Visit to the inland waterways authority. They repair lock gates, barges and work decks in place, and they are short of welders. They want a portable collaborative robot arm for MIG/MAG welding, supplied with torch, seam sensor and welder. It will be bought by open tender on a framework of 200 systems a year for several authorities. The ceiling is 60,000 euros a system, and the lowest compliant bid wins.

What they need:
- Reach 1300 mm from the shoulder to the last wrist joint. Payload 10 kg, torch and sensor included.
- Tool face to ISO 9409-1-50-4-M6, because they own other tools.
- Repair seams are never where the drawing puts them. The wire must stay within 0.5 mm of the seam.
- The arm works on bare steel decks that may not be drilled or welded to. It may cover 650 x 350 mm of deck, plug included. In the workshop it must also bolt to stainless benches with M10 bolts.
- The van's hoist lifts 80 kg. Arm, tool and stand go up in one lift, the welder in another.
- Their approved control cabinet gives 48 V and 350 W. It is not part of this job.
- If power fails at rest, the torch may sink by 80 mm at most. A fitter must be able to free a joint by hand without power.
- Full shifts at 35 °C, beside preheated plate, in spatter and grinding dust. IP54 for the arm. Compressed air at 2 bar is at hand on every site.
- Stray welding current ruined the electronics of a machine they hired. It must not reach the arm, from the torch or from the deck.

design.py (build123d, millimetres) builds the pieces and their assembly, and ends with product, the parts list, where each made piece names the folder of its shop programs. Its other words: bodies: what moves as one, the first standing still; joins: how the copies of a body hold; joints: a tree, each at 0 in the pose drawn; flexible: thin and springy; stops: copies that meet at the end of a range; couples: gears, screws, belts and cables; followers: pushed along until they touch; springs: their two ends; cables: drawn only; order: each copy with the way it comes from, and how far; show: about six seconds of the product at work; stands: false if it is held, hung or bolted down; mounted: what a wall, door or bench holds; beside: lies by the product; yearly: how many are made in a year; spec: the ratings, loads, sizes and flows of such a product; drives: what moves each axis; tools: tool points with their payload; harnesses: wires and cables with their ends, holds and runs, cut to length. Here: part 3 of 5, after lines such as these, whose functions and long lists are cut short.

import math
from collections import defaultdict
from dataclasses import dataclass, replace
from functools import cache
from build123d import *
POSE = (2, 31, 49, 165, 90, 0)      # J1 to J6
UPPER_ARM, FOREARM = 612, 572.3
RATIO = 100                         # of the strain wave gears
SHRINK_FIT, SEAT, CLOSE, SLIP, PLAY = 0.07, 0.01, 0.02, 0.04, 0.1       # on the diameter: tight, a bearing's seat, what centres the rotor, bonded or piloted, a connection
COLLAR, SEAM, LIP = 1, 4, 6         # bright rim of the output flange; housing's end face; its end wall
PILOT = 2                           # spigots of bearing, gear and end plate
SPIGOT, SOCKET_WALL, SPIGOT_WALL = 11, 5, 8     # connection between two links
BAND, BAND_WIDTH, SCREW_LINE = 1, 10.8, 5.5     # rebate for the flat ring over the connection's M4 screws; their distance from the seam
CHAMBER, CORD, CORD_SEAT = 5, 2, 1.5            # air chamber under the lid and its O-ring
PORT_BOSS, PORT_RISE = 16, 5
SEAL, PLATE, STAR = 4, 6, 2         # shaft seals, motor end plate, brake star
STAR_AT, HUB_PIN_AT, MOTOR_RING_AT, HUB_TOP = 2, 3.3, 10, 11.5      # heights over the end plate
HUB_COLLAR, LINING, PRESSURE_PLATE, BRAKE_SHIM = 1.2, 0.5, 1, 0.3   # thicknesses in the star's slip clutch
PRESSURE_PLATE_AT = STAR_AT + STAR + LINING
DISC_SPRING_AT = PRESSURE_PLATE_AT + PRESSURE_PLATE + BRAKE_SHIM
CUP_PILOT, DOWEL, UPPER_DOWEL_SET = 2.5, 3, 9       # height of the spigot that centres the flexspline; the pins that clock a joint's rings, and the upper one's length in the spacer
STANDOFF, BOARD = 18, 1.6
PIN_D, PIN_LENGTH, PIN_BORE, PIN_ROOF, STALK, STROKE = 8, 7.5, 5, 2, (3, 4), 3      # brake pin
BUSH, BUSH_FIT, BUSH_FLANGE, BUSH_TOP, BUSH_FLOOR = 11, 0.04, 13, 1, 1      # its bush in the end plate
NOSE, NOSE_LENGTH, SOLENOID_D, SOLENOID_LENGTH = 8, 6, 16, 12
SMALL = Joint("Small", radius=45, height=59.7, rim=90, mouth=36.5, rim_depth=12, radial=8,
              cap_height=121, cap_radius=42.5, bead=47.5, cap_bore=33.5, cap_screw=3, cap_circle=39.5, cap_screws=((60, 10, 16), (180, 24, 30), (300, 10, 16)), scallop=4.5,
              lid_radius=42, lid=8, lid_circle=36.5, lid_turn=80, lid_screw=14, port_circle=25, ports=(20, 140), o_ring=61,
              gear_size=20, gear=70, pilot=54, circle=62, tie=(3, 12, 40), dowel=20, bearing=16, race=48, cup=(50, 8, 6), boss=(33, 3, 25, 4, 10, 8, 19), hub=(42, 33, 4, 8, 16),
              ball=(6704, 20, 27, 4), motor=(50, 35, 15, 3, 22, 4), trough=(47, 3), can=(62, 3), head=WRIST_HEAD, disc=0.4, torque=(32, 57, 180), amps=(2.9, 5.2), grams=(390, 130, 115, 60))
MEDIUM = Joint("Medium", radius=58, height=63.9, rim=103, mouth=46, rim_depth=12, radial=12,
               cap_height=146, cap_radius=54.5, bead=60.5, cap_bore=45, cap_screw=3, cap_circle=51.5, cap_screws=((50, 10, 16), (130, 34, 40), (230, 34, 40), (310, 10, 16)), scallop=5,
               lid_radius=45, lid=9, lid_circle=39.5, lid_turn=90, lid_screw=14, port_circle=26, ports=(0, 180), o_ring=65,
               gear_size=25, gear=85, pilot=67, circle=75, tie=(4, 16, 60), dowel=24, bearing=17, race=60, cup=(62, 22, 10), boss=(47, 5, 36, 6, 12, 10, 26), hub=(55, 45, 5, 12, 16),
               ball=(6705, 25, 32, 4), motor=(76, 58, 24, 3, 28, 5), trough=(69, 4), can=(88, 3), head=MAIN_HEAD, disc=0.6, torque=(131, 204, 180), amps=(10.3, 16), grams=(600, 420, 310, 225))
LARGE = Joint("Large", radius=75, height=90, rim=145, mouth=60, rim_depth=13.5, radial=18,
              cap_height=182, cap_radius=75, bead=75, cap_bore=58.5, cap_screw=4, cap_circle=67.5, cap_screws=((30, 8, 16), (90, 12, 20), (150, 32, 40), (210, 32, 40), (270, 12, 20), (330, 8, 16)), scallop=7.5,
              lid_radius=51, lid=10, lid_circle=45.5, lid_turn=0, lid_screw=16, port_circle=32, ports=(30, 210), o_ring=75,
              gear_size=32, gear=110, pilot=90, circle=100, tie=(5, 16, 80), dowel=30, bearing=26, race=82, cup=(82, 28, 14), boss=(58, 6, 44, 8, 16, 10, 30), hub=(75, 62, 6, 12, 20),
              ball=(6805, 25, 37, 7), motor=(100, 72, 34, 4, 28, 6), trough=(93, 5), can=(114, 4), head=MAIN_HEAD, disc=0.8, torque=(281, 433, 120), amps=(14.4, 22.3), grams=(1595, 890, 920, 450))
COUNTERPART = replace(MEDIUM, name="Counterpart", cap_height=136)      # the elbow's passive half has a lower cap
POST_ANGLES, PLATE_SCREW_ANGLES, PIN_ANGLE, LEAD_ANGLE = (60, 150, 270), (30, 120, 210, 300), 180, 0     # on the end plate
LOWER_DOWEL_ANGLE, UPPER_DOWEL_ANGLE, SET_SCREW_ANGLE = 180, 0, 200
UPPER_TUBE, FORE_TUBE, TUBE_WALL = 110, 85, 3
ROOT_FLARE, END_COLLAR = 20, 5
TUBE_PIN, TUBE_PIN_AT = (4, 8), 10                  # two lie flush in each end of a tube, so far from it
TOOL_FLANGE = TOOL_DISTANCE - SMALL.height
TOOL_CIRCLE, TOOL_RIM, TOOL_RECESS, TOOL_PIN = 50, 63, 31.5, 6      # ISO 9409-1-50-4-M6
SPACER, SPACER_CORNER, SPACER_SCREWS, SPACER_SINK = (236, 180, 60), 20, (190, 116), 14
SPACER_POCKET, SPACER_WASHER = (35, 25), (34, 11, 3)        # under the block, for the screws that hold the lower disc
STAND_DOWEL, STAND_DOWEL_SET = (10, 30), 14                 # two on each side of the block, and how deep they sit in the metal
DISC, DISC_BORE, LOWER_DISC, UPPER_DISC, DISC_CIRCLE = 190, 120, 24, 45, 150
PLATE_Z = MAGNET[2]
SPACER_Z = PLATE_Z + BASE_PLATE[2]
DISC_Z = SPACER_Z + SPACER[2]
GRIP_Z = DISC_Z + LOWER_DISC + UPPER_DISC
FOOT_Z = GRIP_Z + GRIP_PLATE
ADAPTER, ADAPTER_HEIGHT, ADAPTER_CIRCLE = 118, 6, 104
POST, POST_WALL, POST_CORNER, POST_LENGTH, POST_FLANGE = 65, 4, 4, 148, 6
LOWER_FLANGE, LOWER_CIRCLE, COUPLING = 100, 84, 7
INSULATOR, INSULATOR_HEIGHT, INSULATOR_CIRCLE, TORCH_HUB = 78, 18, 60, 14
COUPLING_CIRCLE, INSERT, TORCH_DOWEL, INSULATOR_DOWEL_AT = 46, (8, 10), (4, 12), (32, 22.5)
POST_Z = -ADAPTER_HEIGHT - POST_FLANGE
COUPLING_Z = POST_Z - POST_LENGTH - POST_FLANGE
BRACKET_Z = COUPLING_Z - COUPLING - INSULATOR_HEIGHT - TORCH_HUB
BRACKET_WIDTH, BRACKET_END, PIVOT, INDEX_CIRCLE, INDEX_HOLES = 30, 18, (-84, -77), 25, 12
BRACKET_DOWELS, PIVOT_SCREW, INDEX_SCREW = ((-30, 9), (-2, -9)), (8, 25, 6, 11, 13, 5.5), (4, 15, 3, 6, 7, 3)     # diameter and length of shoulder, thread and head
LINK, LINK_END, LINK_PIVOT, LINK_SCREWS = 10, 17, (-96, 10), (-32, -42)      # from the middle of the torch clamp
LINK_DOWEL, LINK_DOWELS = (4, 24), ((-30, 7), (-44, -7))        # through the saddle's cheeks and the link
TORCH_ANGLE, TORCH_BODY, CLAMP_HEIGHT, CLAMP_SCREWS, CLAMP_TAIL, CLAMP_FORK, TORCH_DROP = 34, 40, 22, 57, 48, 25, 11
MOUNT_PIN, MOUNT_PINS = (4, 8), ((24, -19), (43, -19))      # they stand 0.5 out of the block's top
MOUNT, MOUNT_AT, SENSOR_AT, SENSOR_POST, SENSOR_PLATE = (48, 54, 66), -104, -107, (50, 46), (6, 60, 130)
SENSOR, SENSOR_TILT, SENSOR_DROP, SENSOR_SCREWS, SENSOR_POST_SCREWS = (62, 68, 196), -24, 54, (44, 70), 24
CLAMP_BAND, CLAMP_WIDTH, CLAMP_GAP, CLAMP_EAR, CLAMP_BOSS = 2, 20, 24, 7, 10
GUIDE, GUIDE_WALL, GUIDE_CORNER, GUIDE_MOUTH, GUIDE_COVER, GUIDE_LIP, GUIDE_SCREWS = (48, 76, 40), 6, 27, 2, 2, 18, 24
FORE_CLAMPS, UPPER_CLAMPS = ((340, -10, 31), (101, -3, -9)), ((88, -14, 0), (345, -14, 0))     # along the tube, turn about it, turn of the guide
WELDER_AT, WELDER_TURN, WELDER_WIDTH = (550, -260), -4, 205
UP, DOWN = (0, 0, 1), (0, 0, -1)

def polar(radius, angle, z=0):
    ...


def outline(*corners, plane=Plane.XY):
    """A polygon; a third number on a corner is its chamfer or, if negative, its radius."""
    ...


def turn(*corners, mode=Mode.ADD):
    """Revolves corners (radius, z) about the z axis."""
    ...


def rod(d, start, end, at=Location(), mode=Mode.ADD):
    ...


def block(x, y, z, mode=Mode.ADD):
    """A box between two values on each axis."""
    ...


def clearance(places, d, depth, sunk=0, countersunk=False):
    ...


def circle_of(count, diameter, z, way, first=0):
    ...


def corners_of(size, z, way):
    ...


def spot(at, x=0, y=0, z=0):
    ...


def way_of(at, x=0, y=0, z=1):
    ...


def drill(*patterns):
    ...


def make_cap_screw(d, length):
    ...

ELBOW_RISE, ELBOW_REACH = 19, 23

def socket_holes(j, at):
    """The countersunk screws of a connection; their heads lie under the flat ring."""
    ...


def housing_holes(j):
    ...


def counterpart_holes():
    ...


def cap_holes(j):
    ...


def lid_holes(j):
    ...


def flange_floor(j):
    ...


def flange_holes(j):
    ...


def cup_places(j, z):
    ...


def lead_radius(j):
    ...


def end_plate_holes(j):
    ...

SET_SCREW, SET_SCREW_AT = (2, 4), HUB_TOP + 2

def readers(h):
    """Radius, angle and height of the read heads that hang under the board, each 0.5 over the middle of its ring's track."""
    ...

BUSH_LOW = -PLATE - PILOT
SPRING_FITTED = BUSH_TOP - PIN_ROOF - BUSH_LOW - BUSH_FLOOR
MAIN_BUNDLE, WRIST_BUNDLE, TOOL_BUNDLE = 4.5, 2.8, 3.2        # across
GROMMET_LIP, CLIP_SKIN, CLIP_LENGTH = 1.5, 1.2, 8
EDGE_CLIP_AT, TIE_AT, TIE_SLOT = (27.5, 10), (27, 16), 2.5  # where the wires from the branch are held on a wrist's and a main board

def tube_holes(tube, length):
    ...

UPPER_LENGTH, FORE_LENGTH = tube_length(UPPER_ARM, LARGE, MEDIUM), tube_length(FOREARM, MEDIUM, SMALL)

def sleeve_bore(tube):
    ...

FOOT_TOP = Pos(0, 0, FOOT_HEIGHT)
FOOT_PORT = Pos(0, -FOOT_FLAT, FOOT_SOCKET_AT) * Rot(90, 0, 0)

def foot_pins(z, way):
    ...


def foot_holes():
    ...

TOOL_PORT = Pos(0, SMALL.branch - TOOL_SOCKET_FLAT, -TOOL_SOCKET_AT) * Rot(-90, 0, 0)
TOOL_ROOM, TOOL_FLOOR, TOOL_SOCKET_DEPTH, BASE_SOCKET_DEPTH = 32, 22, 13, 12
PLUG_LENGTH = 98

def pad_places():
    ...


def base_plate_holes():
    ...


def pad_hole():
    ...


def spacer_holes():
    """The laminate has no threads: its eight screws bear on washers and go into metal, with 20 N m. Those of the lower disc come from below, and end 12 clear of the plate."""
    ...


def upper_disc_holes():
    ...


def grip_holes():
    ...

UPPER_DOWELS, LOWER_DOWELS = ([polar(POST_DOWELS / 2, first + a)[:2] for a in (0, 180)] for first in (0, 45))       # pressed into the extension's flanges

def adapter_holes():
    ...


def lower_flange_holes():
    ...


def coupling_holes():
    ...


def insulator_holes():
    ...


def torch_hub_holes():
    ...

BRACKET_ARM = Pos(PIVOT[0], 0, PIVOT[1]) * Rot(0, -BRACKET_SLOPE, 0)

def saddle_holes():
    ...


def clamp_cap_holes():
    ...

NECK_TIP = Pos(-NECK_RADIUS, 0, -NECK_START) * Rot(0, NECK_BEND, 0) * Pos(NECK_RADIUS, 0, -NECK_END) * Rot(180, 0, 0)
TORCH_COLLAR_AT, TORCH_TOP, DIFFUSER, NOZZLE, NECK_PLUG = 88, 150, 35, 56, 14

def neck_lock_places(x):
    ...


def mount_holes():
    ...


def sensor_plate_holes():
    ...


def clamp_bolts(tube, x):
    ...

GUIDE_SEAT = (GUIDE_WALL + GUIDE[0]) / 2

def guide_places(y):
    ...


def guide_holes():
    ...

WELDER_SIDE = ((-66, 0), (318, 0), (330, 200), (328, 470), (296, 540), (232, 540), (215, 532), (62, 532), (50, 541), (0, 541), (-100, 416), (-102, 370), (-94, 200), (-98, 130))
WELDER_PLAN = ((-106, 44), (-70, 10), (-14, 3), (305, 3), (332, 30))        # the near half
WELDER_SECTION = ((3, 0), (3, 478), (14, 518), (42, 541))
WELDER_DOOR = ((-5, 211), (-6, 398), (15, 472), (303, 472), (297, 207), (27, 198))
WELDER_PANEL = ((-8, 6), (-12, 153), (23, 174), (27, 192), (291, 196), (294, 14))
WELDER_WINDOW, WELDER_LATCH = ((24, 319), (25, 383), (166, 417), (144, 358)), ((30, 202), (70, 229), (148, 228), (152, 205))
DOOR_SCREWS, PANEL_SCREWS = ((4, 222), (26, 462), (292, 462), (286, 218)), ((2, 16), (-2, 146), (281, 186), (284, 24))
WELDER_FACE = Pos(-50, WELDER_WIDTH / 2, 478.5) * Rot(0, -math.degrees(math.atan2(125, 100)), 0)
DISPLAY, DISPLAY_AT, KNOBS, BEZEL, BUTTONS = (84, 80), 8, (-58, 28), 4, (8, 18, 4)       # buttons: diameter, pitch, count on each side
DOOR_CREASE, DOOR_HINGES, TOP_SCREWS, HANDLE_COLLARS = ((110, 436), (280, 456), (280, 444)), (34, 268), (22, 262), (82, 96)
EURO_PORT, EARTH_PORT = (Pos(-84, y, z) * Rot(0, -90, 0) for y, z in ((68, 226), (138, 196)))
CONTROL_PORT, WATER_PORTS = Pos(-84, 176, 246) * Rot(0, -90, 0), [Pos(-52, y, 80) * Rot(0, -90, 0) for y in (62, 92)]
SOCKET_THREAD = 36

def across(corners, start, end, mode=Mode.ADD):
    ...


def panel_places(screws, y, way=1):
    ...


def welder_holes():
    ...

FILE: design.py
@cache
def make_welder():
    w = WELDER_WIDTH
    with BuildPart() as case:
        across(WELDER_SIDE, 3, w - 3)
        extrude(outline(*WELDER_PLAN, *[(x, w - y) for x, y in WELDER_PLAN[::-1]]), amount=560, mode=Mode.INTERSECT)
        extrude(outline(*WELDER_SECTION, *[(w - y, z) for y, z in WELDER_SECTION[::-1]], plane=Plane.YZ), amount=400, both=True, mode=Mode.INTERSECT)
        across(((55, 560), (92, 478, -20), (268, 478, -20), (282, 560)), 0, w, Mode.SUBTRACT)       # tray under the handle
        extrude(outline((w / 2 - 17, 518, -6), (w / 2 + 17, 518, -6), (w / 2 + 17, 539, -6), (w / 2 - 17, 539, -6), plane=Plane.YZ.offset(45)), amount=240)
        for x in HANDLE_COLLARS:
            extrude(outline((w / 2 - 19, 516, -8), (w / 2 + 19, 516, -8), (w / 2 + 19, 541, -8), (w / 2 - 19, 541, -8), plane=Plane.YZ.offset(x)), amount=6)
        for side in (1, -1):        # fork of the handle's front end
            block((40, HANDLE_COLLARS[0] - 6), (w / 2 + side * 9 - 1.5, w / 2 + side * 9 + 1.5), (534, 545), Mode.SUBTRACT)
        for x in range(110, 240, 13):
            block((x, x + 4), (w / 2 - 11, w / 2 + 11), (537, 540), Mode.SUBTRACT)
        for z in range(268, 380, 14):       # louvres
            block((-110, -88), (58, w - 58), (z, z + 7), Mode.SUBTRACT)
        block((-110, -84), (34, w - 12), (160, 262), Mode.SUBTRACT)
        block((-110, -52), (45, w - 45), (40, 135), Mode.SUBTRACT)
        for y, (low, high) in ((y, zs) for y in (4, w - 32) for zs in ((80, 156), (266, 296), (302, 350))):       # corner bumpers
            extrude(outline((-104, y, 9), (-30, y), (-30, y + 28), (-104, y + 28, 9), plane=Plane.XY.offset(low)), amount=high - low)
        with Locations(WELDER_FACE * Pos(DISPLAY_AT, 0, 0)):
            Box(DISPLAY[0] + 2 * BEZEL, DISPLAY[1] + 2 * BEZEL, 3)
            Box(*DISPLAY, 6, mode=Mode.SUBTRACT)
            with GridLocations(BUTTONS[1], DISPLAY[1] + 2 * BEZEL + 2 * BUTTONS[0], BUTTONS[2], 2):
                Cylinder(BUTTONS[0] / 2, 3)
        for side in (1, -1):        # hinge of the panel's cover
            block((-14, 10), (w / 2 + side * 32 - 3, w / 2 + side * 32 + 3), (532, 545), Mode.SUBTRACT)
        for x in TOP_SCREWS:
            rod(12, 535, 545, Pos(x, w / 2), Mode.SUBTRACT)
            add(Pos(x, w / 2, 535) * make_cap_screw(5, 8))
        for side in (1, -1):
            rod(30, -4, 10, WELDER_FACE * Pos(KNOBS[0], side * KNOBS[1], 0))
        for port in (CONTROL_PORT, *WATER_PORTS):
            rod(16, 0, 10, port)
        drill(*welder_holes())
    return case.part


@cache
def make_welder_display():
    with BuildPart() as display:
        with Locations((DISPLAY_AT, 0, -2)):
            Box(*DISPLAY, 2)
    return display.part


@cache
def make_welder_door():
    with BuildPart() as door:
        across(WELDER_DOOR, -1, 3)
        across(WELDER_WINDOW, -2, 4, Mode.SUBTRACT)
        across(WELDER_LATCH, -2, 1.5, Mode.SUBTRACT)
        across(DOOR_CREASE, -2, 0.2, Mode.SUBTRACT)
        for x in DOOR_HINGES:
            rod(9, x, x + 28, Pos(0, -1.6, WELDER_DOOR[2][1] + 2) * Rot(0, 90, 0))
        drill(clearance(panel_places(DOOR_SCREWS, -1), 4, 4, countersunk=True))
    return door.part


@cache
def make_welder_window():
    with BuildPart() as window:
        across(WELDER_WINDOW, 1, 3)
    return window.part


@cache
def make_cooler_panel():
    with BuildPart() as panel:
        across(WELDER_PANEL, -1, 3)
        for z in range(26, 130, 10):
            across(((80, z), (266, z + 8), (266, z + 13), (80, z + 5)), -2, 1.5, Mode.SUBTRACT)
        drill(clearance(panel_places(PANEL_SCREWS, -1), 4, 4, countersunk=True))
    return panel.part


def far_side_holes():
    return clearance(panel_places(DOOR_SCREWS[1:3] + PANEL_SCREWS[::3], WELDER_WIDTH + 1, -1), 4, 4, countersunk=True)


@cache
def make_welder_far_side():
    with BuildPart() as panel:
        across((*WELDER_PANEL[:2], *WELDER_DOOR[:5], WELDER_PANEL[-1]), WELDER_WIDTH - 3, WELDER_WIDTH + 1)
        drill(far_side_holes())
    return panel.part


@cache
def make_welder_socket():
    with BuildPart() as socket:
        turn((0, -10), (SOCKET_THREAD / 2, -10), (SOCKET_THREAD / 2, 0), (29, 0), (29, 12, 2), (SOCKET_THREAD / 2, 12), (SOCKET_THREAD / 2, 2), (0, 2))
    return socket.part


EURO_PLUG = 205


@cache
def make_euro_plug():
    ribs = [p for z in range(130, EURO_PLUG - 8, 9) for p in ((19, z), (22, z + 2), (22, z + 5), (19, z + 7))]
    with BuildPart() as plug:
        turn((0, 2), (SOCKET_THREAD / 2, 2), (SOCKET_THREAD / 2, 12), (25, 12, 2), (25, 42, 2), (21, 44), (21, 92), (23, 94), (23, 124), *ribs, (19, EURO_PLUG), (0, EURO_PLUG))
    return plug.part


# ================================================================ where each copy goes, and in which order
PLACES, BODIES = defaultdict(list), defaultdict(list)
JOINS, JOINTS, COUPLES, FOLLOWERS, DRIVES, STOPS, SPRINGS = [], [], [], [], [], [], []
LINKS = ("base", "shoulder", "upper arm", "forearm", "wrist 1", "wrist 2", "tool")
AXES = ("base", "shoulder", "elbow", "wrist 1", "wrist 2", "wrist 3")
SIZES = (LARGE, LARGE, MEDIUM, SMALL, SMALL, SMALL)
BODIES["base"] = []

FOOT = Pos(0, 0, FOOT_Z)
J1 = FOOT * FOOT_TOP * Rot(0, 0, 90 + POSE[0])
J2 = J1 * LARGE.side * Rot(0, 0, 180 + POSE[1])
J3 = J2 * Pos(UPPER_ARM, 0, LARGE.height - MEDIUM.height) * Rot(0, 0, 180)
ELBOW = J3 * Rot(0, 0, POSE[2]) * Rot(180, 0, 0)
J4 = ELBOW * Pos(FOREARM, 0, MEDIUM.height - SMALL.height) * Rot(0, 0, 180)
J5 = J4 * Rot(0, 0, POSE[3]) * SMALL.side.inverse()
J6 = J5 * Rot(0, 0, POSE[4]) * SMALL.side.inverse()
FLANGE = J6 * Rot(0, 0, POSE[5])
TOOL = FLANGE * Pos(0, 0, -TOOL_FLANGE)
HOUSINGS = (J1, J2, J3, J4, J5, J6)
OUTPUTS = (FOOT * FOOT_TOP, J1 * LARGE.side, J3 * Rot(0, 0, POSE[2]), J5 * SMALL.side, J6 * SMALL.side, FLANGE)
BRACKET = TOOL * Pos(0, 0, BRACKET_Z)
TORCH = BRACKET * Pos(PIVOT[0], 0, PIVOT[1]) * Rot(0, TORCH_ANGLE, 0) * Pos(-LINK_PIVOT[0], 0, -LINK_PIVOT[1])
TORCH_AT = TORCH * Pos(0, 0, -TORCH_DROP)
SENSOR_FOOT = TOOL * Pos(POST / 2 + MOUNT[0], 0, SENSOR_AT) * Rot(SENSOR_TILT + 90, 0, 0) * Rot(0, 90, 0)
SENSOR_CASE = SENSOR_FOOT * Pos(0, 0, SENSOR_POST[1] + SENSOR_PLATE[0])
WELDER = Pos(*WELDER_AT) * Rot(0, 0, WELDER_TURN)
PLUG_END = FOOT * FOOT_PORT * Pos(0, 0, PLUG_LENGTH)
FERRITE_AT = PLUG_END * Pos(0, 0, 8) * Rot(15, 0, 0) * Pos(0, 0, 26)


def put(name, at, body):
    PLACES[name].append(at)
    BODIES[body].append(copy := f"{name}-{len(PLACES[name])}")
    return copy

def step(copies, at=Location(), way=UP, travel=220):
    return {"put": [copies] if isinstance(copies, str) else list(copies), "from": way_of(at, *way), "travel": travel}


def group(name, *steps):
    return {"group": name, "steps": [{"put": [s]} if isinstance(s, str) else s for s in steps]}


def screws(d, length, holes, at, body, travel=0):
    """The steps that drive a screw into each of the holes. Screws into metal are set with thread-locker; those inside a joint are class 12.9."""
    name, ways = f"{'Countersunk screw' if holes.countersink else 'Screw'} M{d}x{length}", defaultdict(list)
    for seat in holes.seats:
        ways[tuple(way_of(at * seat))].append(put(name, at * seat, body))
    return [{"put": copies, "from": list(way), "travel": travel or length + 6} for way, copies in ways.items()]


def screws_from_the_side(d, length, holes, at, body, across=5, washer=0):
    """The same under an overhang: each screw, and its washer of that thickness, is brought in toward the axis, then dropped into place."""
    parts = [(f"Washer M{d}", 0, 3)] * bool(washer) + [(f"Screw M{d}x{length}", washer, length + 3)]
    return [{"put": [put(name, at * seat * Pos(0, 0, z), body)], "path": [way_of(at * seat, z=lift), way_of(at, 5 * seat.position.X, across * seat.position.Y, 0)]} for seat in holes.seats for name, z, lift in parts]


def join(kind, one, *others):
    JOINS.extend([one, other, kind] for other in others)


def connection(j, at, body, ring):
    """Screws a spigot into its socket and stretches the flat ring into the rebate over the heads."""
    steps = screws(4, 10, socket_holes(j, Location()), at, body)
    band = put(f"{j.name} {ring} ring", at * Pos(0, 0, -BAND_WIDTH), body)
    return [*steps, {"put": [band], "in_place": "opened"}]      # the ring is endless, and is stretched over the link


def ball_bearing(ball, at, inner_body, outer_body):
    return put(f"Bearing {ball[0]} inner ring", at, inner_body), put(f"Bearing {ball[0]} outer ring", at, outer_body)


GROMMETS = ("Main", "Main", "Elbow", "Wrist", "Wrist", "Tool")
HOLDS = {}


def hold(key, copy, at, way):
    """Notes a piece that grips the wires at that place."""
    HOLDS[key] = {"by": copy, "at": spot(at), "along": way_of(at, *way)}
    return copy


def cable_clip(key, kind, bundle, on, at, body):
    clip = put(f"{kind} clip", at, body)
    join("glue", on, clip)
    return hold(key, clip, at * Pos(0, 0, bundle / 2 + CLIP_SKIN), (1, 0, 0))


def joint_module(k):
    """Places the pieces of joint k and gives the groups in which it is built."""
    j, at, out_at, axis = SIZES[k], HOUSINGS[k], OUTPUTS[k], AXES[k]
    h, deck = j.head, at * Pos(0, 0, j.deck_z)
    fixed, output = (LINKS[k + 1], LINKS[k]) if k < 2 else (LINKS[k], LINKS[k + 1])
    rotor, slip, brake, catch = f"{axis} rotor", f"{axis} brake slip", f"{axis} brake", f"{axis} brake pin"
    own = lambda name, place=at, body=fixed: put(f"{j.name} {name}", place, body)
    shared = lambda name, place=deck, body=rotor: put(f"{h.name} {name}", place, body)
    above, below = lambda copies, far=220: step(copies, at, UP, far), lambda copies, far=220: step(copies, at, DOWN, far)

    housing, output_seal = own("housing"), own("output seal", at * Pos(0, 0, SEAM))
    inner_race, outer_race, cup = own("output bearing inner ring", out_at, output), own("output bearing outer ring"), own("flexspline", out_at, output)
    spacer, rigid_ring, cam = own("gear spacer"), own("circular spline"), own("wave generator", at, rotor)
    carrier, stator, end_plate = own("motor carrier"), own("stator"), own("end plate")
    motor_seal = shared("motor seal", at * Pos(0, 0, j.carrier_z + PILOT + SEAL) * Rot(180, 0, 0), fixed)
    shaft, magnets = own("rotor shaft", at, rotor), own("rotor", at * Pos(0, 0, j.stack_z), rotor)
    front, rear = (ball_bearing(j.ball, at * Pos(0, 0, z - j.ball[3]), rotor, fixed) for z in (j.floor_z, j.rear_z))
    shim = own("bearing shim", at * Pos(0, 0, j.rear_z))
    steady = ball_bearing(h.steady, deck * Pos(0, 0, HUB_TOP - h.steady[3]), output, rotor)
    hub, star, hub_nut = shared("brake hub"), shared("brake star", deck * Pos(0, 0, STAR_AT), slip), shared("brake nut")
    linings = [shared("brake lining", deck * Pos(0, 0, z), slip) for z in (STAR_AT - LINING, STAR_AT + STAR)]
    pressure_plate, brake_shim = shared("pressure plate", deck * Pos(0, 0, PRESSURE_PLATE_AT)), shared("brake shim", deck * Pos(0, 0, PRESSURE_PLATE_AT + PRESSURE_PLATE))
    washer = put(f"{(MEDIUM if axis == 'base' else j).name} disc spring", deck * Pos(0, 0, DISC_SPRING_AT), rotor)      # the base holds no weight, and takes the elbow's lighter spring
    pin_seats = [deck * Rot(0, 0, a) * Pos(h.shaft / 2 - 1.5, 0, HUB_PIN_AT) * Rot(0, 90, 0) for a in (90, 270)]
    hub_pins = [put("Dowel 2x4", seat, rotor) for seat in pin_seats]
    ring_at = deck * Rot(0, 0, SET_SCREW_ANGLE)
    motor_ring, output_ring = shared("motor encoder ring", deck * Pos(0, 0, MOTOR_RING_AT)), shared("output encoder ring", ring_at, output)
    set_screw = put("Set screw M2x4", ring_at * Pos((h.tube - CLOSE) / 2, 0, SET_SCREW_AT) * Rot(0, 90, 0), output)
    inner_seal, liner = shared("inner seal", at * Pos(0, 0, j.ring_z + h.inner_seal[1]) * Rot(180, 0, 0)), own("shaft liner", out_at * Pos(0, 0, -1), output)
    flange, tube, seam_ring = own("output flange", out_at, output), own("hollow shaft", out_at, output), own("seam ring", out_at * Pos(0, 0, COLLAR), output)
    lower_dowel, upper_dowel = (put(f"Dowel {DOWEL}x{j.dowel}", at * Pos(polar(j.circle / 2, a, z)), fixed) for a, z in ((LOWER_DOWEL_ANGLE, SEAM + 1), (UPPER_DOWEL_ANGLE, j.ring_z - UPPER_DOWEL_SET)))
    flange_dowel = put(f"Dowel {DOWEL}x8", out_at * Pos(j.hub[1] / 2, 0, j.bearing_z - 4), output)
    board_at, pin_at = at * Pos(0, 0, j.board_z), deck * Pos(polar(h.pin_radius, PIN_ANGLE))
    board, coil_at, spring_at = shared("drive board", board_at, fixed), pin_at * Pos(0, 0, STANDOFF + BOARD), pin_at * Pos(0, 0, BUSH_LOW + BUSH_FLOOR)
    heads = [put(f"{name} encoder reader", board_at * Rot(0, 0, angle) * Pos(radius, 0, 0), fixed) for name, (radius, angle, _) in zip(("Motor", "Output"), readers(h))]
    standoffs = [put("Standoff", deck * Rot(0, 0, a) * Pos(h.posts, 0, 0), fixed) for a in POST_ANGLES]
    coil, plunger, nut = put("Brake solenoid", coil_at, fixed), put("Brake plunger", coil_at, brake), put("Solenoid nut", pin_at * Pos(0, 0, STANDOFF - 4), fixed)
    bush, spring, pin = put("Brake bush", pin_at, fixed), put("Brake spring", spring_at, fixed), put("Brake pin", pin_at, catch)
    grommet = hold((k, "axis"), put(f"{GROMMETS[k]} grommet", board_at * Pos(0, 0, BOARD), fixed), board_at * Pos(0, 0, BOARD - 0.5), UP)
    if j is SMALL:
        edge_clip = hold((k, "edge"), put("Edge clip", board_at, fixed), board_at * Pos(*EDGE_CLIP_AT, BOARD / 2), UP)
        join("clamp", edge_clip, board)
        clip, putty = [step(edge_clip, at, (1, 0, 0), 15)], []
    else:
        HOLDS[k, "edge"] = {"tie": board, "at": spot(board_at, *TIE_AT, BOARD + MAIN_BUNDLE / 2 + 0.2), "along": way_of(at, 1, 0, 0)}
        join("glue", filler := own("gap filler"), housing, carrier)
        clip, putty = [], [{"put": [filler], "in_place": "poured"}]

    join("press", housing, output_seal, lower_dowel)
    join("press", spacer, upper_dowel)
    join("press", carrier, motor_seal)
    join("press", end_plate, bush)
    join("press", shaft, front[0], rear[0], cam, *hub_pins)     # the wave generator goes on warm, with retaining compound that also seals its flat
    join("press", cam, inner_seal)
    join("press", hub, steady[1], *hub_pins)
    join("press", flange, seam_ring, flange_dowel)
    join("press", tube, flange, liner)
    join("press", board, grommet)
    for seat, bonded in ((carrier, stator), (shaft, magnets), (end_plate, shim), (hub_nut, motor_ring)):       # retaining compound
        join("glue", seat, bonded)
    join("glue", star, *linings)
    join("solder", board, *heads)

    rated, peak, speed = j.torque
    JOINTS.append({"name": axis, "type": "hinge", "on": LINKS[k], "moves": LINKS[k + 1], "at": spot(at), "axis": way_of(at), "range": RANGES[k]})
    JOINTS.append({"name": rotor, "type": "hinge", "on": fixed, "moves": rotor, "at": spot(at), "axis": way_of(at)})
    JOINTS.append({"name": slip, "type": "hinge", "on": rotor, "moves": slip, "at": spot(at), "axis": way_of(at), "holds_by": [pressure_plate, linings[1]]})      # turns only in a hard stop
    JOINTS.append({"name": brake, "type": "slide", "on": fixed, "moves": brake, "at": spot(pin_at), "axis": way_of(at), "range": [0, STROKE]})
    JOINTS.append({"name": catch, "type": "slide", "on": fixed, "moves": catch, "at": spot(pin_at), "axis": way_of(at), "range": [0, STROKE]})
    FOLLOWERS.append({"joint": catch, "between": [pin, plunger], "toward": 1})
    COUPLES.append({"follows": rotor, "drive": axis, "ratio": RATIO if k < 2 else -RATIO, "between": [cam, cup], "unit": True})
    DRIVES.append({"joint": axis, "by": [stator, magnets], "rated": rated, "peak": peak, "speed": speed, "brake": True})
    DRIVES.append({"joint": brake, "by": [coil, plunger], "rated": 4, "peak": 9, "speed": 300})        # the solenoid only pushes, with 4 N at the start of its stroke and 9 at the end
    STOPS.extend({"joint": brake, "at": end, "between": [plunger, coil]} for end in (0, STROKE))
    SPRINGS.append({"copy": spring, "from": [fixed, spot(spring_at)], "to": [catch, spot(spring_at, z=SPRING_FITTED)]})

    return [
        group(f"{axis} bearing", {"put": [inner_race, outer_race]}, above(cup), *screws(j.boss[3], j.boss[4], clearance(cup_places(j, j.cup_z + j.boss[1]), j.boss[3], 0), out_at, output)),
        group(f"{axis} spacer", spacer, above(upper_dowel, 40)),
        group(f"{axis} rotor", shaft, above(magnets), below(front), above(rear)),
        group(f"{axis} end plate", end_plate, above(bush, 20), below(shim, 20)),
        group(f"{axis} star", star, below(linings[0], 10), above(linings[1], 10)),
        group(f"{axis} wave generator", cam, below(inner_seal, 10)),
        group(f"{axis} motor", carrier, above(stator), below(motor_seal), above(f"@{axis} rotor"), above(f"@{axis} end plate"), *screws(j.can[1], 12, end_plate_holes(j)[0], at, fixed),
              above(hub), *[step(copy, seat, UP, 12) for copy, seat in zip(hub_pins, pin_seats)], *map(above, (f"@{axis} star", pressure_plate, brake_shim, washer, hub_nut, motor_ring, standoffs)),
              below(f"@{axis} wave generator")),
        group(f"{axis} flange", flange, above(flange_dowel, 20), above(tube), above(liner), above(seam_ring)),
        group(f"{axis} board", board, below(heads), above([coil, plunger]), below(nut), above(grommet, 20), *clip),
        group(f"{axis} joint", housing, below(output_seal), below(lower_dowel, 40), above(f"@{axis} bearing"), above(f"@{axis} spacer"), above(rigid_ring), above(f"@{axis} motor"),
              *screws(j.tie[0], j.tie[2], housing_holes(j)[0], at, fixed), below(f"@{axis} flange"), *screws(j.hub[2], j.hub[4], flange_holes(j)[0], out_at, output),
              above(steady), above(output_ring), step(set_screw, ring_at, (1, 0, 0), 12), *putty, above(spring, 40), above(pin, 40), above(f"@{axis} board"),
              *screws(3, 6, clearance([(polar(h.posts, a, BOARD), DOWN) for a in POST_ANGLES], 3, 0), board_at, fixed))]


AIR_PORTS = {}


def cap(name, j, at, body, lid_turn, headings):
    """Gasket, cap, lid and fittings; a heading is the way that an elbow points, and None is the silencer."""
    top, size = at * Pos(0, 0, j.cap_height), MEDIUM.name if j is COUNTERPART else j.name
    lid_at = top * Rot(0, 0, lid_turn)
    steps = [step(put(f"{size} gasket", at * j.slant.location, body), at), step(put(f"{j.name} cap", at, body), at)]
    for holes, (_, _, length) in zip(cap_holes(j)[1:], j.cap_screws):
        steps += screws(j.cap_screw, length, holes, at, body, 60)
    steps += [step(put(f"{size} lid O-ring", top * Pos(0, 0, CORD_SEAT / 2), body), at), step(put(f"{size} lid", lid_at, body), at), *screws(4, j.lid_screw, lid_holes(j)[0], lid_at, body)]
    for n, (angle, heading) in enumerate(zip(j.ports, headings)):
        port = top * Pos(polar(j.port_circle, angle + lid_turn, j.lid + PORT_RISE)) * Rot(0, 0, heading or 0)
        fitting = put("Silencer" if heading is None else "Air elbow", port, body)
        AIR_PORTS[name, n] = (fitting, body, port * Pos(ELBOW_REACH, 0, ELBOW_RISE) * Rot(0, 90, 0))
        steps.append(step(fitting, at, UP, 30))
    return steps


def tube_group(name, root_at, end_at, body, d, length, j, kind, bundle):
    """A tube with its fittings, and a clip for the wires in each of them; j is the size at its far end."""
    tube_at = root_at * Pos(0, 0, ROOT_FLARE)
    root, tube, end = put(f"{name} root", root_at, body), put(f"{name} tube", tube_at, body), put(f"{name} end", end_at, body)
    seats = [tube_at * seat * Pos(0, 0, -TUBE_PIN[1] - 0.1) for seat in tube_holes(d, length).seats]
    pins = [put("Dowel 4x8", seat, body) for seat in seats]
    join("glue", tube, root, end)
    join("press", tube, *pins)
    steps = [step(root, root_at, DOWN, 60), step(end, end_at, DOWN, 60), *[step(pin, seat, UP, 15) for pin, seat in zip(pins, seats)]]
    for key, fitting, at, bore, z in (("root", root, root_at, sleeve_bore(d), ROOT_FLARE + 2), ("end", end, end_at, j.socket - SPIGOT_WALL, END_COLLAR)):
        wall = Plane((0, math.sqrt(bore ** 2 - (bundle / 2 + CLIP_SKIN) ** 2), z), x_dir=UP, z_dir=(0, -1, 0))
        steps.append(step(cable_clip((name, key), kind, bundle, fitting, at * wall.location, body), at, DOWN, 60))
    return group(f"{name.lower()} tube", tube, *steps)


GUIDES = []


def cable_guide(name, tube, tube_at, body, along, about, twist):
    at = tube_at * Pos(0, 0, along) * Rot(0, 0, 180 + about)
    seat = at * Pos(tube / 2 + CLAMP_BAND + CLAMP_BOSS, 0, 0) * Rot(twist, 0, 0)
    halves = put(f"{name} clamp with boss", at, body), put(f"{name} clamp", at * Rot(0, 0, 180), body)
    for half in halves:
        join("clamp", half, f"{name} tube-1")
    nuts = [put("Lock nut M6", at * Pos(p) * Rot(0, 90, 0), body) for p, _ in clamp_bolts(tube, CLAMP_GAP / 2 + CLAMP_BAND)]
    guide, cover = put("Cable guide", seat, body), put("Guide cover", seat, body)
    GUIDES.append((guide, body, seat * Pos(GUIDE_SEAT, 0, 0)))
    out = (1, 0, 0)
    return [step(halves[0], at, out, 60), step(halves[1], at, (-1, 0, 0), 60), *screws(6, 35, clearance(clamp_bolts(tube, CLAMP_GAP / 2 + CLAMP_BAND), 6, 0), at * Rot(0, 0, 180), body), step(nuts, at, out, 15),
            step(guide, at, out, 30), *screws(6, 14, guide_holes()[0], seat, body), step(cover, at, out, 40), *screws(4, 8, clearance(guide_places(GUIDE[1] / 2 + GUIDE_COVER), 4, 0), seat, body)]


def stand():
    disc, upper, grip = Pos(0, 0, DISC_Z), Pos(0, 0, DISC_Z + LOWER_DISC), Pos(0, 0, GRIP_Z)
    plate, spacer = Pos(0, 0, PLATE_Z), Pos(0, 0, SPACER_Z)
    corner_screws, _, disc_screws, _ = spacer_holes()
    plate_dowels, disc_dowels = ([put("Dowel 10x30", Pos(p), "base") for p, _ in circle_of(2, apart, z, UP)]
                                 for apart, z in ((SPACER_SCREWS[0], SPACER_Z - STAND_DOWEL_SET), (DISC_CIRCLE, DISC_Z + STAND_DOWEL_SET - STAND_DOWEL[1])))
    steps = [{"put": [put("Magnet", Location(), "base")]},
             group("base plate", put("Base plate", plate, "base"), *[s for p, _ in pad_places() for s in (step(put("Plate pad", plate * Pos(p), "base"), way=DOWN, travel=20), *screws(6, 20, pad_hole(), plate * Pos(p), "base"))]),
             step("@base plate"), *screws(8, 25, base_plate_holes()[0], plate, "base"), step(plate_dowels, travel=30),
             group("spacer", put("Lower disc", disc, "base"), step(disc_dowels, way=DOWN, travel=30), step(put("Spacer block", spacer, "base"), way=DOWN),
                   step([put("Large washer M10", spacer * seat, "base") for seat in disc_screws.seats], way=DOWN, travel=40), *screws(10, 60, disc_screws, spacer * Pos(0, 0, -SPACER_WASHER[2]), "base")),
             step("@spacer"), step([put("Washer M10", spacer * seat, "base") for seat in corner_screws.seats]), *screws(10, 60, corner_screws, spacer * Pos(0, 0, 2), "base"),
             step(put("Upper disc", upper, "base")), *screws(8, 40, upper_disc_holes()[0], upper, "base"),
             step(pins := [put("Foot pin", Pos(p), "base") for p, _ in foot_pins(GRIP_Z - 10, UP)]),
             group("grip", put("Grip plate", grip, "base"), step(put("Grip", grip, "base"), way=(-1, 0, 0), travel=60), *screws(5, 10, grip_holes(), grip, "base")), step("@grip"),
             step(put("Foot", FOOT, "base")), step([put("Washer M8", FOOT * Pos(p), "base") for p, _ in foot_holes()[0].places]),
             *screws(8, 35, foot_holes()[0], FOOT * Pos(0, 0, 1.6), "base"), step(cable_clip("foot", "Main", MAIN_BUNDLE, "Grip plate-1", FOOT * Pos(0, -28) * Rot(0, 0, 90), "base")),
             step(put("Base socket", FOOT * FOOT_PORT, "base"), FOOT_PORT, UP, 40)]
    join("press", "Base plate-1", *plate_dowels)
    join("press", "Lower disc-1", *disc_dowels)
    join("press", "Upper disc-1", *pins)
    return steps


def arm():
    modules = [joint_module(k) for k in range(6)]
    upper_root, upper_end, fore_root, fore_end = J2 * LARGE.side, J3 * MEDIUM.side, ELBOW * MEDIUM.side, J4 * SMALL.side
    return [*modules[0], step("@base joint"), *connection(LARGE, OUTPUTS[0], "base", "bright flat"),
            *modules[1], step("@shoulder joint", J2), *connection(LARGE, OUTPUTS[1], "shoulder", "flat"),
            tube_group("Upper arm", upper_root, upper_end, "upper arm", UPPER_TUBE, UPPER_LENGTH, MEDIUM, "Main", MAIN_BUNDLE), step("@upper arm tube", upper_root), *connection(LARGE, upper_root, "upper arm", "dark flat"),
            *modules[2], step("@elbow joint", upper_root), *connection(MEDIUM, upper_end, "upper arm", "dark flat"),
            step(put("Elbow counterpart", ELBOW, "forearm"), ELBOW), *screws(5, 14, counterpart_holes()[0], ELBOW, "forearm"),
            tube_group("Forearm", fore_root, fore_end, "forearm", FORE_TUBE, FORE_LENGTH, SMALL, "Wrist", WRIST_BUNDLE), step("@forearm tube", fore_root), *connection(MEDIUM, fore_root, "forearm", "dark flat"),
            *modules[3], step("@wrist 1 joint", fore_root), *connection(SMALL, fore_end, "forearm", "dark flat"),
            *modules[4], step("@wrist 2 joint", J4, DOWN), *connection(SMALL, OUTPUTS[3], "wrist 1", "flat"),
            *modules[5], step("@wrist 3 joint", J5, DOWN), *connection(SMALL, OUTPUTS[4], "wrist 2", "flat"),
            group("tool flange", put("Tool flange", FLANGE, "tool"), step(cable_clip("tool", "Tool", TOOL_BUNDLE, "Tool flange-1", FLANGE * Pos(0, 16, -TOOL_FLOOR) * Rot(0, 0, 90), "tool"), FLANGE, UP, 40),
                  step(put("Tool socket", FLANGE * TOOL_PORT, "tool"), FLANGE * TOOL_PORT, UP, 30)),
            step("@tool flange", J6, DOWN), *connection(SMALL, FLANGE, "tool", "bright flat")]


def caps():
    return [*cap("base", LARGE, J1, "shoulder", 0, (None, -88)), *cap("shoulder", LARGE, J2, "upper arm", 0, (0, 130)),
            *cap("elbow", MEDIUM, J3, "upper arm", 0, (10, -75)), *cap("counterpart", COUNTERPART, ELBOW, "forearm", 0, (35, 80)),
            *cap("wrist 1", SMALL, J4, "forearm", -120, (115, -92)), *cap("wrist 2", SMALL, J5, "wrist 1", 0, (-80, 100)), *cap("wrist 3", SMALL, J6, "wrist 2", 0, (-112, -120))]


def tooling():
    on = lambda name, at=TOOL: put(name, at, "tool")
    post_at, coupling_at = TOOL * Pos(0, 0, POST_Z), TOOL * Pos(0, 0, COUPLING_Z - COUPLING)
    insulator_at, lower_at, plate_at = BRACKET * Pos(0, 0, TORCH_HUB), TOOL * Pos(0, 0, COUPLING_Z), SENSOR_FOOT * Pos(0, 0, SENSOR_POST[1])
    pin, adapter = on("Tool pin", TOOL * Pos(0, TOOL_CIRCLE / 2, -ADAPTER_HEIGHT)), on("Tool adapter")
    post, flanges = on("Extension tube", post_at), (on("Extension upper flange", post_at), on("Extension lower flange", lower_at))
    # Pivot and index pin set the torch's angle in steps of 30 degrees, with a key. They are screwed tight in use, so bracket, link and torch count as one body
    index = on("Index pin", TORCH * Pos(LINK_PIVOT[0] - INDEX_CIRCLE / 2, BRACKET_WIDTH / 2, LINK_PIVOT[1]) * Rot(-90, 0, 0))
    pivot, pivot_nut = (on(name, BRACKET * Pos(PIVOT[0], side * BRACKET_WIDTH / 2, PIVOT[1]) * Rot(-90 * side, 0, 0)) for name, side in (("Pivot screw", -1), ("Nut M6", 1)))
    dowel = lambda x, y, z: on("Dowel 4x12", BRACKET * Pos(x, y, z - TORCH_DOWEL[1] / 2))
    bracket_dowels, insulator_dowel = [dowel(x, y, 0) for x, y in BRACKET_DOWELS], dowel(*polar(*INSULATOR_DOWEL_AT, TORCH_HUB))
    inserts = [[on("Threaded insert", insulator_at * seat * Pos(0, 0, -INSERT[1])) for seat in holes.seats] for holes in insulator_holes()[:2]]
    upper_dowels, lower_dowels = ([on("Dowel 4x12", TOOL * Pos(x, y, z)) for x, y in places]
                                  for z, places in ((-TORCH_DOWEL[1] - 0.5, UPPER_DOWELS), (COUPLING_Z - COUPLING + 0.5, LOWER_DOWELS)))
    link_dowels = [on("Dowel 4x24", TORCH * Pos(x, -LINK_DOWEL[1] / 2, z) * Rot(-90, 0, 0)) for x, z in LINK_DOWELS]
    mount_pins = [on("Dowel 4x8", TOOL * seat * Pos(0, 0, 0.5 - MOUNT_PIN[1])) for seat in mount_holes()[3].seats]
    join("press", "Sensor mount-1", *mount_pins)
    join("press", adapter, pin)
    join("press", flanges[0], *upper_dowels)
    join("press", flanges[1], *lower_dowels)
    join("press", "Torch saddle-1", *link_dowels)
    join("weld", post, *flanges)
    join("press", "Torch hub-1", *bracket_dowels, insulator_dowel)
    torch = [on("Torch body", TORCH_AT), on("Torch neck lock", TORCH_AT), on("Torch collar", TORCH_AT * Pos(0, 0, TORCH_COLLAR_AT)), on("Torch neck", TORCH_AT),
             *[on(name, TORCH_AT * NECK_TIP) for name in ("Torch diffuser", "Contact tip", "Gas nozzle")]]
    for half in ("Torch saddle-1", "Torch clamp cap-1"):
        join("clamp", half, torch[0])
    join("press", torch[0], torch[2])
    join("press", torch[4], torch[6])
    side = (1, 0, 0)
    return [group("adapter", adapter, step(pin, TOOL, UP, 30)), step("@adapter", TOOL, DOWN, 40), *screws(6, 14, adapter_holes()[0], TOOL, "tool"),
            group("extension", post, step(flanges[0], TOOL, UP, 30), step(flanges[1], TOOL, DOWN, 30), step(upper_dowels, TOOL, UP, 20), step(lower_dowels, TOOL, DOWN, 20)), step("@extension", TOOL, DOWN, 40),
            *screws_from_the_side(5, 20, clearance(circle_of(4, ADAPTER_CIRCLE, 0, DOWN, 45), 5, 0), TOOL, "tool", washer=1),
            *[{"put": [on(name, TOOL * Pos(p) * Rot(180, 0, 0) * Pos(0, 0, z))], "path": [way_of(TOOL, z=-9), way_of(TOOL, 5 * p[0], 5 * p[1], 0)]}
              for p, _ in circle_of(4, ADAPTER_CIRCLE, POST_Z, UP, 45) for name, z in (("Washer M5", 0), ("Nut M5", 1))],
            group("insulator", on("Insulator", insulator_at), step(inserts[0], TOOL, UP, 20), step(inserts[1], TOOL, DOWN, 20)),
            group("torch hub", on("Torch hub", BRACKET), step(bracket_dowels, TOOL, DOWN, 20), step(insulator_dowel, TOOL, UP, 20),
                  step(on("Torch bracket", BRACKET), TOOL, DOWN, 30), *[s for holes in torch_hub_holes()[3:] for s in screws(6, 16, holes, BRACKET, "tool")],
                  step("@insulator", TOOL, UP, 30), *screws(5, 16, torch_hub_holes()[0], BRACKET, "tool"),
                  step(on("Coupling disc", coupling_at), TOOL, UP, 30), *screws(5, 16, coupling_holes()[1], coupling_at, "tool")),
            step("@torch hub", TOOL, DOWN, 40), *screws_from_the_side(5, 14, lower_flange_holes()[0], lower_at, "tool", washer=1),
            group("sensor mount", on("Sensor mount"), step(mount_pins, TOOL, UP, 15)), step("@sensor mount", TOOL, side, 30),
            *screws(4, 25, mount_holes()[0], TOOL, "tool", 70), *screws(5, 8, mount_holes()[2], TOOL, "tool"),
            step(on("Sensor post", SENSOR_FOOT), TOOL, side, 30), step(on("Sensor plate", plate_at), TOOL, side, 30), *screws(6, 60, sensor_plate_holes()[0], plate_at, "tool"),
            step([on(name, SENSOR_CASE) for name in ("Seam sensor", "Sensor window", "Sensor shutter")], TOOL, side, 40),
            *screws_from_the_side(5, 12, clearance(corners_of(SENSOR_SCREWS, 0, UP), 5, 0), plate_at, "tool", 0),
            group("torch clamp", on("Torch saddle", TORCH), step(on("Torch link", TORCH), TORCH, (-1, 0, 0), 40), step(link_dowels, TORCH, (0, 1, 0), 30), *screws(5, 25, saddle_holes()[1], TORCH, "tool"),
                  step(torch, TORCH, side, 120), *screws(4, 20, clearance(neck_lock_places(-38), 4, 20, sunk=5), TORCH_AT, "tool"),
                  step(on("Torch clamp cap", TORCH), TORCH, side, 40), *screws(5, 20, clamp_cap_holes()[0], TORCH, "tool")),
            step("@torch clamp", BRACKET * BRACKET_ARM, (-1, 0, 0), 60), step(pivot, TOOL, (0, -1, 0), 45), step(index, TOOL, (0, 1, 0), 30), step(pivot_nut, TOOL, (0, 1, 0), 15)]


def dress():
    return [s for name, tube, at, body, rows in (("Upper arm", UPPER_TUBE, J2 * LARGE.side, "upper arm", UPPER_CLAMPS), ("Forearm", FORE_TUBE, ELBOW * MEDIUM.side, "forearm", FORE_CLAMPS))
            for row in rows for s in cable_guide(name, tube, at, body, *row)]


def welder():
    on = lambda name, at=WELDER: put(name, at, "base")
    case, window, display = on("Welder"), on("Welder window"), on("Welder display", WELDER * WELDER_FACE)
    door = on("Welder door")
    join("glue", door, window)      # the welder comes complete, and these panes are clipped or bonded in it
    join("glue", case, display)
    return [step([case, door, window, display, on("Cooler panel"), on("Welder far side"), *[on("Welder socket", WELDER * port) for port in (EURO_PORT, EARTH_PORT)]]),
            *screws(4, 10, clearance(panel_places(DOOR_SCREWS + PANEL_SCREWS, -1), 4, 4, countersunk=True), WELDER, "base"), *screws(4, 10, far_side_holes(), WELDER, "base"),
            step(on("Euro plug", WELDER * EURO_PORT), WELDER * EURO_PORT, UP, 30), step(on("Base plug", FOOT * FOOT_PORT), FOOT_PORT, UP, 30), step(on("Ferrite", FERRITE_AT))]


ELBOW_STRAIGHT = 180 - POSE[2]
# Each module turns 360 degrees either way from the controller's zero, and the user narrows that to suit hoses and torch cable.
RANGES = [[-360, 360], [-360, 360], [ELBOW_STRAIGHT - 160, ELBOW_STRAIGHT + 160], [-360, 360], [-360, 360], [-360, 360]]
ORDER = [*stand(), *arm(), *caps(), *tooling(), *dress(), *welder()]


# ================================================================ wiring inside the arm
# Supply: 48 V, 7 A (12 A for seconds) and the RS-485 bus come through the base socket from the control box, which is left out. It holds a slow 8 A fuse, the bus's first terminator, the stop contactor
# and, on the arm's side of that, the resistor that takes braking energy above 52 V and empties the 48 V in a stop. The controller slows the arm to keep it within 7 A, and the wrists within 2.7.
# Fuses: as far as the elbow each pole has two AWG20 wires and two 5 A contacts. The wrists hang on J5 of the elbow's board, behind its slow 3 A fuse, on AWG24 and 3 A contacts.
# On every board a quick 1 A fuse feeds the brake, whose AWG28 leads bear 1.6 A.
# Rails on each drive board: 48 V to the motor's bridge and the brake; 12 V, 0.1 A from a step-down converter to the gate drivers and a second one, which gives 3.3 V, 0.1 A to controller, transceiver and read heads.
# Motors: "<axis> motor" from the stator to J3 (base and shoulder 14.4 A, peak 22.3; elbow 10.3 A, peak 16; wrists 2.9 A, peak 5.2). A thermistor by a standoff and the current's square watch their heat.
# Brakes: "<axis> brake" from J4, switched at 48 V and held to 0.65 A for 0.1 s, then to 0.15 A. Under 42 V a second transistor opens whatever the controller does, and the spring sets the pin.
# Encoders: both read heads are soldered to the board and need no cable.
# Bus: from board to board, J1 toward the hollow shaft and J2 toward the branch. In the tubes its wires are twisted together, the two for data opposite each other; wrist 3's board has its terminator bridged in.
# Through a joint they lie loose and side by side in the shaft's PTFE liner, slack between two holds, a grommet on the axis and a clip or tie. Each fine-stranded wire then turns by itself
# over the whole free length, and no crimp takes torque. A full turn gives the AWG20 wires 1640 degrees a metre, of the 1960 that they bear, and the AWG24 wires 2000 of 2550.
# Tool: two inputs, two outputs, two analogue inputs and 12 V, 0.6 A from a short-proof converter of their own, on J5 of the last board
FOREARM_ROOT = ELBOW * MEDIUM.side
BOARDS = [f"{j.head.name} drive board-{k % 3 + 1}" for k, j in enumerate(SIZES)]
STATORS = [f"{j.name} stator-{SIZES[:k + 1].count(j)}" for k, j in enumerate(SIZES)]
DATA_PAIR = (("BUS_A", "AWG26 flex", "white"), ("BUS_B", "AWG26 flex", "blue"))
MAIN_BUS = [wire for data in DATA_PAIR for wire in (("+48V", "AWG20 flex", "red"), ("GND", "AWG20 flex", "black"), data)]
WRIST_BUS = [("WRIST_48V", "AWG24 silicone", "red"), ("GND", "AWG24 silicone", "black"), *DATA_PAIR]
TOOL_NETS = (("TOOL_AI2", "white"), ("TOOL_AI3", "brown"), ("TOOL_DI1", "green"), ("TOOL_DI0", "yellow"), ("TOOL_12V", "grey"), ("TOOL_DO1", "pink"), ("TOOL_DO0", "blue"), ("GND", "red"))


def socket_of(k, ref, **words):
    return {"board": BOARDS[k], "ref": ref, **words}


def over_board(k, *points):
    return [spot(HOUSINGS[k], x, y, SIZES[k].board_z + BOARD + z) for x, y, z in points]


def to_the_axis(k):
    """From a socket to the grommet in the board's middle."""
    loop = [(-19, 27, 7), (-15, 13, 14), (-4, 3, 12)]
    return over_board(k, *(loop, loop, [(-10, -1, 15)], [(-1, 12, 15)], [(-1, 12, 15)], [(-6, 0, 13)])[k])

def down_the_shaft(k):
    return [spot(HOUSINGS[k], z=z) for z in (SIZES[k].height, flange_floor(SIZES[k]))]


def down_the_branch(k):
    """From the hold at the board's edge down beside the motor."""
    j = SIZES[k]
    return [*over_board(k, (j.head.notch + 6, 13, -3)) * (j is not SMALL), spot(HOUSINGS[k], j.can[0] / 2 + 6, 7, j.deck_z - 4 if j is SMALL else j.deck_z + 2)]


def to_the_edge(k):
    """From J2 to that hold."""
    return over_board(k, (21, 11, 15)) * (SIZES[k] is SMALL)


def bus(name, after, start, end, holds, runs, wires, amps):
    share = {net: amps / sum(net == other for other, _, _ in wires) if "48V" in net or net == "GND" else 0.05 for net, _, _ in wires}
    return {"name": name, "after": after, "ends": {"in": start, "out": end}, "holds": holds, "runs": runs,
            "wires": [[net, f"in.{pin}", f"out.{pin}", f"{size} {colour}", share[net]] for pin, (net, size, colour) in enumerate(wires, 1)]}


def twisted(*via):
    return {"via": list(via), "cover": "twisted"}


def leads(on, at, count, radius, by="lead"):
    """Wires that leave a round face."""
    return {"on": on, "by": by, "at": spot(at), "out": way_of(at), "pins": {str(n + 1): spot(at, *polar(radius, 360 * n / count)) for n in range(count)}}


def motor_leads(k, length):
    j, at = SIZES[k], HOUSINGS[k]
    clear_of_star = max(j.head.star[0] / 2 + 4, j.head.notch + 4, lead_radius(j))
    wire, pitch = ("AWG20", 2.2) if j is SMALL else ("AWG16", 3.2)
    return {"name": f"{AXES[k]} motor", "after": f"@{AXES[k]} board",
            "ends": {"winding": {"on": STATORS[k], "by": "lead", "at": spot(at, lead_radius(j), 0, j.plate_z - PILOT - 1), "out": way_of(at, 0.6 * (j is not LARGE), 0, 1), "row": way_of(at, 0, 1, 0), "pitch": pitch},
                     "drive": socket_of(k, "J3")},
            "runs": [["winding", length, spot(at, clear_of_star, -1, j.deck_z + 3), *over_board(k, (clear_of_star, -5, -3)), "drive"]],
            "wires": [[f"PHASE_{phase}", f"winding.{pin}", f"drive.{pin}", f"{wire} silicone {colour}", j.amps[0]] for pin, (phase, colour) in enumerate(zip("UVW", ("yellow", "red", "black")), 1)]}


def brake_leads(k, length):
    j = SIZES[k]
    x, y, _ = j.head.plugs["brake"]
    side, = over_board(k, (polar(SOLENOID_D / 2, -45)[0] - j.head.pin_radius, polar(SOLENOID_D / 2, -45)[1], SOLENOID_LENGTH - 2))
    return {"name": f"{AXES[k]} brake", "after": f"@{AXES[k]} board",
            "ends": {"coil": {"on": f"Brake solenoid-{k + 1}", "by": "lead", "at": side, "out": way_of(HOUSINGS[k], 1, -1, 0), "row": way_of(HOUSINGS[k]), "pitch": 1.5}, "drive": socket_of(k, "J4")},
            "runs": [["coil", length, *over_board(k, (x + 6, y + 2, 15)), "drive"]],
            "wires": [["BRAKE_48V", "coil.1", "drive.1", "AWG28 silicone red", 0.15], ["BRAKE", "coil.2", "drive.2", "AWG28 silicone black", 0.15]]}


def arm_harnesses():
    """The wires of a tube are clipped into it on the bench, and plugged in as the joints at its ends go on."""
    base = leads("Base socket-1", FOOT * FOOT_PORT * Pos(0, 0, -BASE_SOCKET_DEPTH) * Rot(180, 0, 0), len(MAIN_BUS), 3)
    tool = leads("Tool socket-1", FLANGE * TOOL_PORT * Pos(0, 0, -TOOL_SOCKET_DEPTH) * Rot(180, 0, 0), len(TOOL_NETS), 2)
    later = lambda words, after: words | {"after": after}
    wrist = lambda k: bus(f"{AXES[k]} to {AXES[k + 1]}", f"@{AXES[k + 1]} joint", socket_of(k, "J1", fitted_in_place=True), socket_of(k + 1, "J2"), {"axis": HOLDS[k, "axis"], "edge": HOLDS[k + 1, "edge"]},
                          [["in", 37, *to_the_axis(k), "axis", 180, *down_the_shaft(k), *down_the_branch(k + 1)[::-1], "edge", 30, *to_the_edge(k + 1), "out"]], WRIST_BUS, 0.9 * (5 - k))
    return [*[motor_leads(k, 48 if j is SMALL else 55) for k, j in enumerate(SIZES)], *[brake_leads(k, 23) for k in range(6)],
            bus("base to base joint", "Base socket-1", base, socket_of(0, "J1", after="@base joint"), {"foot": HOLDS["foot"], "axis": later(HOLDS[0, "axis"], "@base joint")},
                [["in", 35, "foot", 220, *down_the_shaft(0)[::-1], "axis", 60, *to_the_axis(0)[::-1], "out"]], MAIN_BUS, 7),
            bus("base joint to shoulder", "@shoulder joint", socket_of(0, "J2"), socket_of(1, "J1"), {"edge": HOLDS[0, "edge"], "axis": HOLDS[1, "axis"]},
                [["in", 10, "edge", 277, *down_the_branch(0), *down_the_shaft(1)[::-1], "axis", 60, *to_the_axis(1)[::-1], "out"]], MAIN_BUS, 6),
            bus("upper arm", HOLDS["Upper arm", "end"]["by"], socket_of(1, "J2", after="@upper arm tube"), socket_of(2, "J2", after="@elbow joint"),
                {"shoulder": later(HOLDS[1, "edge"], "@upper arm tube"), "root": HOLDS["Upper arm", "root"], "end": HOLDS["Upper arm", "end"], "elbow": later(HOLDS[2, "edge"], "@elbow joint")},
                [twisted("in", 10, "shoulder", 128, *down_the_branch(1), "root", 455, "end", 105, *down_the_branch(2)[::-1], "elbow", 10, "out")], MAIN_BUS, 4.5),
            bus("forearm", HOLDS["Forearm", "end"]["by"], socket_of(2, "J5", after="@forearm tube"), socket_of(3, "J2", after="@wrist 1 joint"),
                {"axis": later(HOLDS[2, "axis"], "@forearm tube"), "root": HOLDS["Forearm", "root"], "end": HOLDS["Forearm", "end"], "edge": later(HOLDS[3, "edge"], "@wrist 1 joint")},
                [["in", 32, *to_the_axis(2), "axis", 270, *down_the_shaft(2), spot(ELBOW, 8, 8, 45), "root"],
                 twisted("root", 440, "end", 65, *down_the_branch(3)[::-1], "edge", 30, *to_the_edge(3), "out")], WRIST_BUS, 2.7),
            wrist(3), wrist(4),
            {"name": "tool", "after": "Tool socket-1", "ends": {"drive": socket_of(5, "J5", after="@tool flange", fitted_in_place=True), "socket": tool}, "holds": {"axis": later(HOLDS[5, "axis"], "@tool flange"), "clip": HOLDS["tool"]},
             "runs": [["drive", 25, *to_the_axis(5), "axis", 130, *down_the_shaft(5), "clip", 17, "socket"]],
             "wires": [[net, f"drive.{pin}", f"socket.{pin}", f"AWG28 silicone {colour}", 0.6 if pin > 4 else 0.02] for pin, (net, colour) in enumerate(TOOL_NETS, 1)]}]


# ================================================================ hoses and cables outside the arm
def lead(name, kind, d, start, end, length, *points, amps=0, holds=None, **dress):
    return {"name": name, "ends": {"in": start, "out": end}, "holds": holds or {}, "runs": [{"via": ["in", length, *[list(p) if isinstance(p, tuple) else p for p in points], "out"], **dress}],
            "cables": [{"kind": kind, "d": d, "from": "in", "to": "out", **({"amps": amps} if amps else {})}]}


def end_at(on, at, by="mould", **words):
    return {"on": on, "by": by, "at": spot(at), "out": way_of(at), **words}


def leaving(at, way):
    """Where a lead goes on outside the product."""
    return {"by": "open", "at": list(at), "out": list(way)}


def air_port(name, n):
    """The middle of a port's mouth on a lid."""
    return spot(AIR_PORTS[name, n][2], x=ELBOW_RISE, z=-ELBOW_REACH)


def hose(start, end, length, *points, **words):
    """Cooling air comes in by the free elbow on wrist 3, goes from cap to cap, and leaves by the silencer on the base joint."""
    ends = [end_at(fitting, mouth, "fitting") for fitting, _, mouth in (AIR_PORTS[start], AIR_PORTS[end])]
    return lead(f"air from {start[0]} to {end[0]}", "black PU hose 8x6", 8, *ends, length, *points, **words)


# The hoses that cross a joint are long enough for its whole range
HOSES = [hose(("wrist 3", 0), ("wrist 2", 1), 660, (-350, 110, 860), (-320, 95, 855), (-255, 115, 835), (-175, 150, 805), (-95, 200, 760), (-55, 230, 690), (-90, 225, 630), (-150, 190, 655)),
         hose(("wrist 2", 0), ("wrist 1", 0), 630, (-150, 125, 820), (-160, 128, 890), (-202, 115, 940), (-252, 95, 932), (-282, 62, 895), (-290, 24, 852), (-290, -15, 815), (-280, -45, 780)),
         hose(("wrist 1", 1), ("counterpart", 0), 545, (-200, -85, 695), (-145, -130, 680), (-85, -150, 695), (-25, -130, 745), (10, -85, 810), (40, -35, 845), "tape", 205, (150, 0, 795), (195, -20, 790), (245, -40, 800),
              holds={"tape": {"by": "tape", "on": "Forearm tube-1", "at": spot(FOREARM_ROOT, *polar(FORE_TUBE / 2 + 4.1, 182, 160)), "along": way_of(FOREARM_ROOT, 0, 0.7, -1)}}),
         hose(("counterpart", 1), ("elbow", 1), 620, (335, -40, 790), (315, 0, 755), (335, 80, 735), (385, 220, 740), (390, 300, 810)),
         hose(("elbow", 0), ("shoulder", 0), 540, (235, 300, 780), (190, 315, 715), (140, 325, 590), (75, 320, 460), cover="grey spiral"),
         hose(("shoulder", 1), ("base", 1), 900, (-10, 305, 230), (30, 340, 120), (120, 330, 60), (190, 260, 90), (150, 180, 230), (80, 110, 360), "tape", 150, (95, 10, 445), (85, -20, 460),
              holds={"tape": {"by": "tape", "on": "Large cap-1", "at": list(polar(LARGE.radius + 4.1, 35, 412)), "along": list(polar(1, -55, 0.7))}})]
MAINS_PORT, GAS_PORT = (WELDER * Pos(329, y, z) * Rot(0, 90, 0) for y, z in ((60, 420), (140, 290)))      # on the welder's back
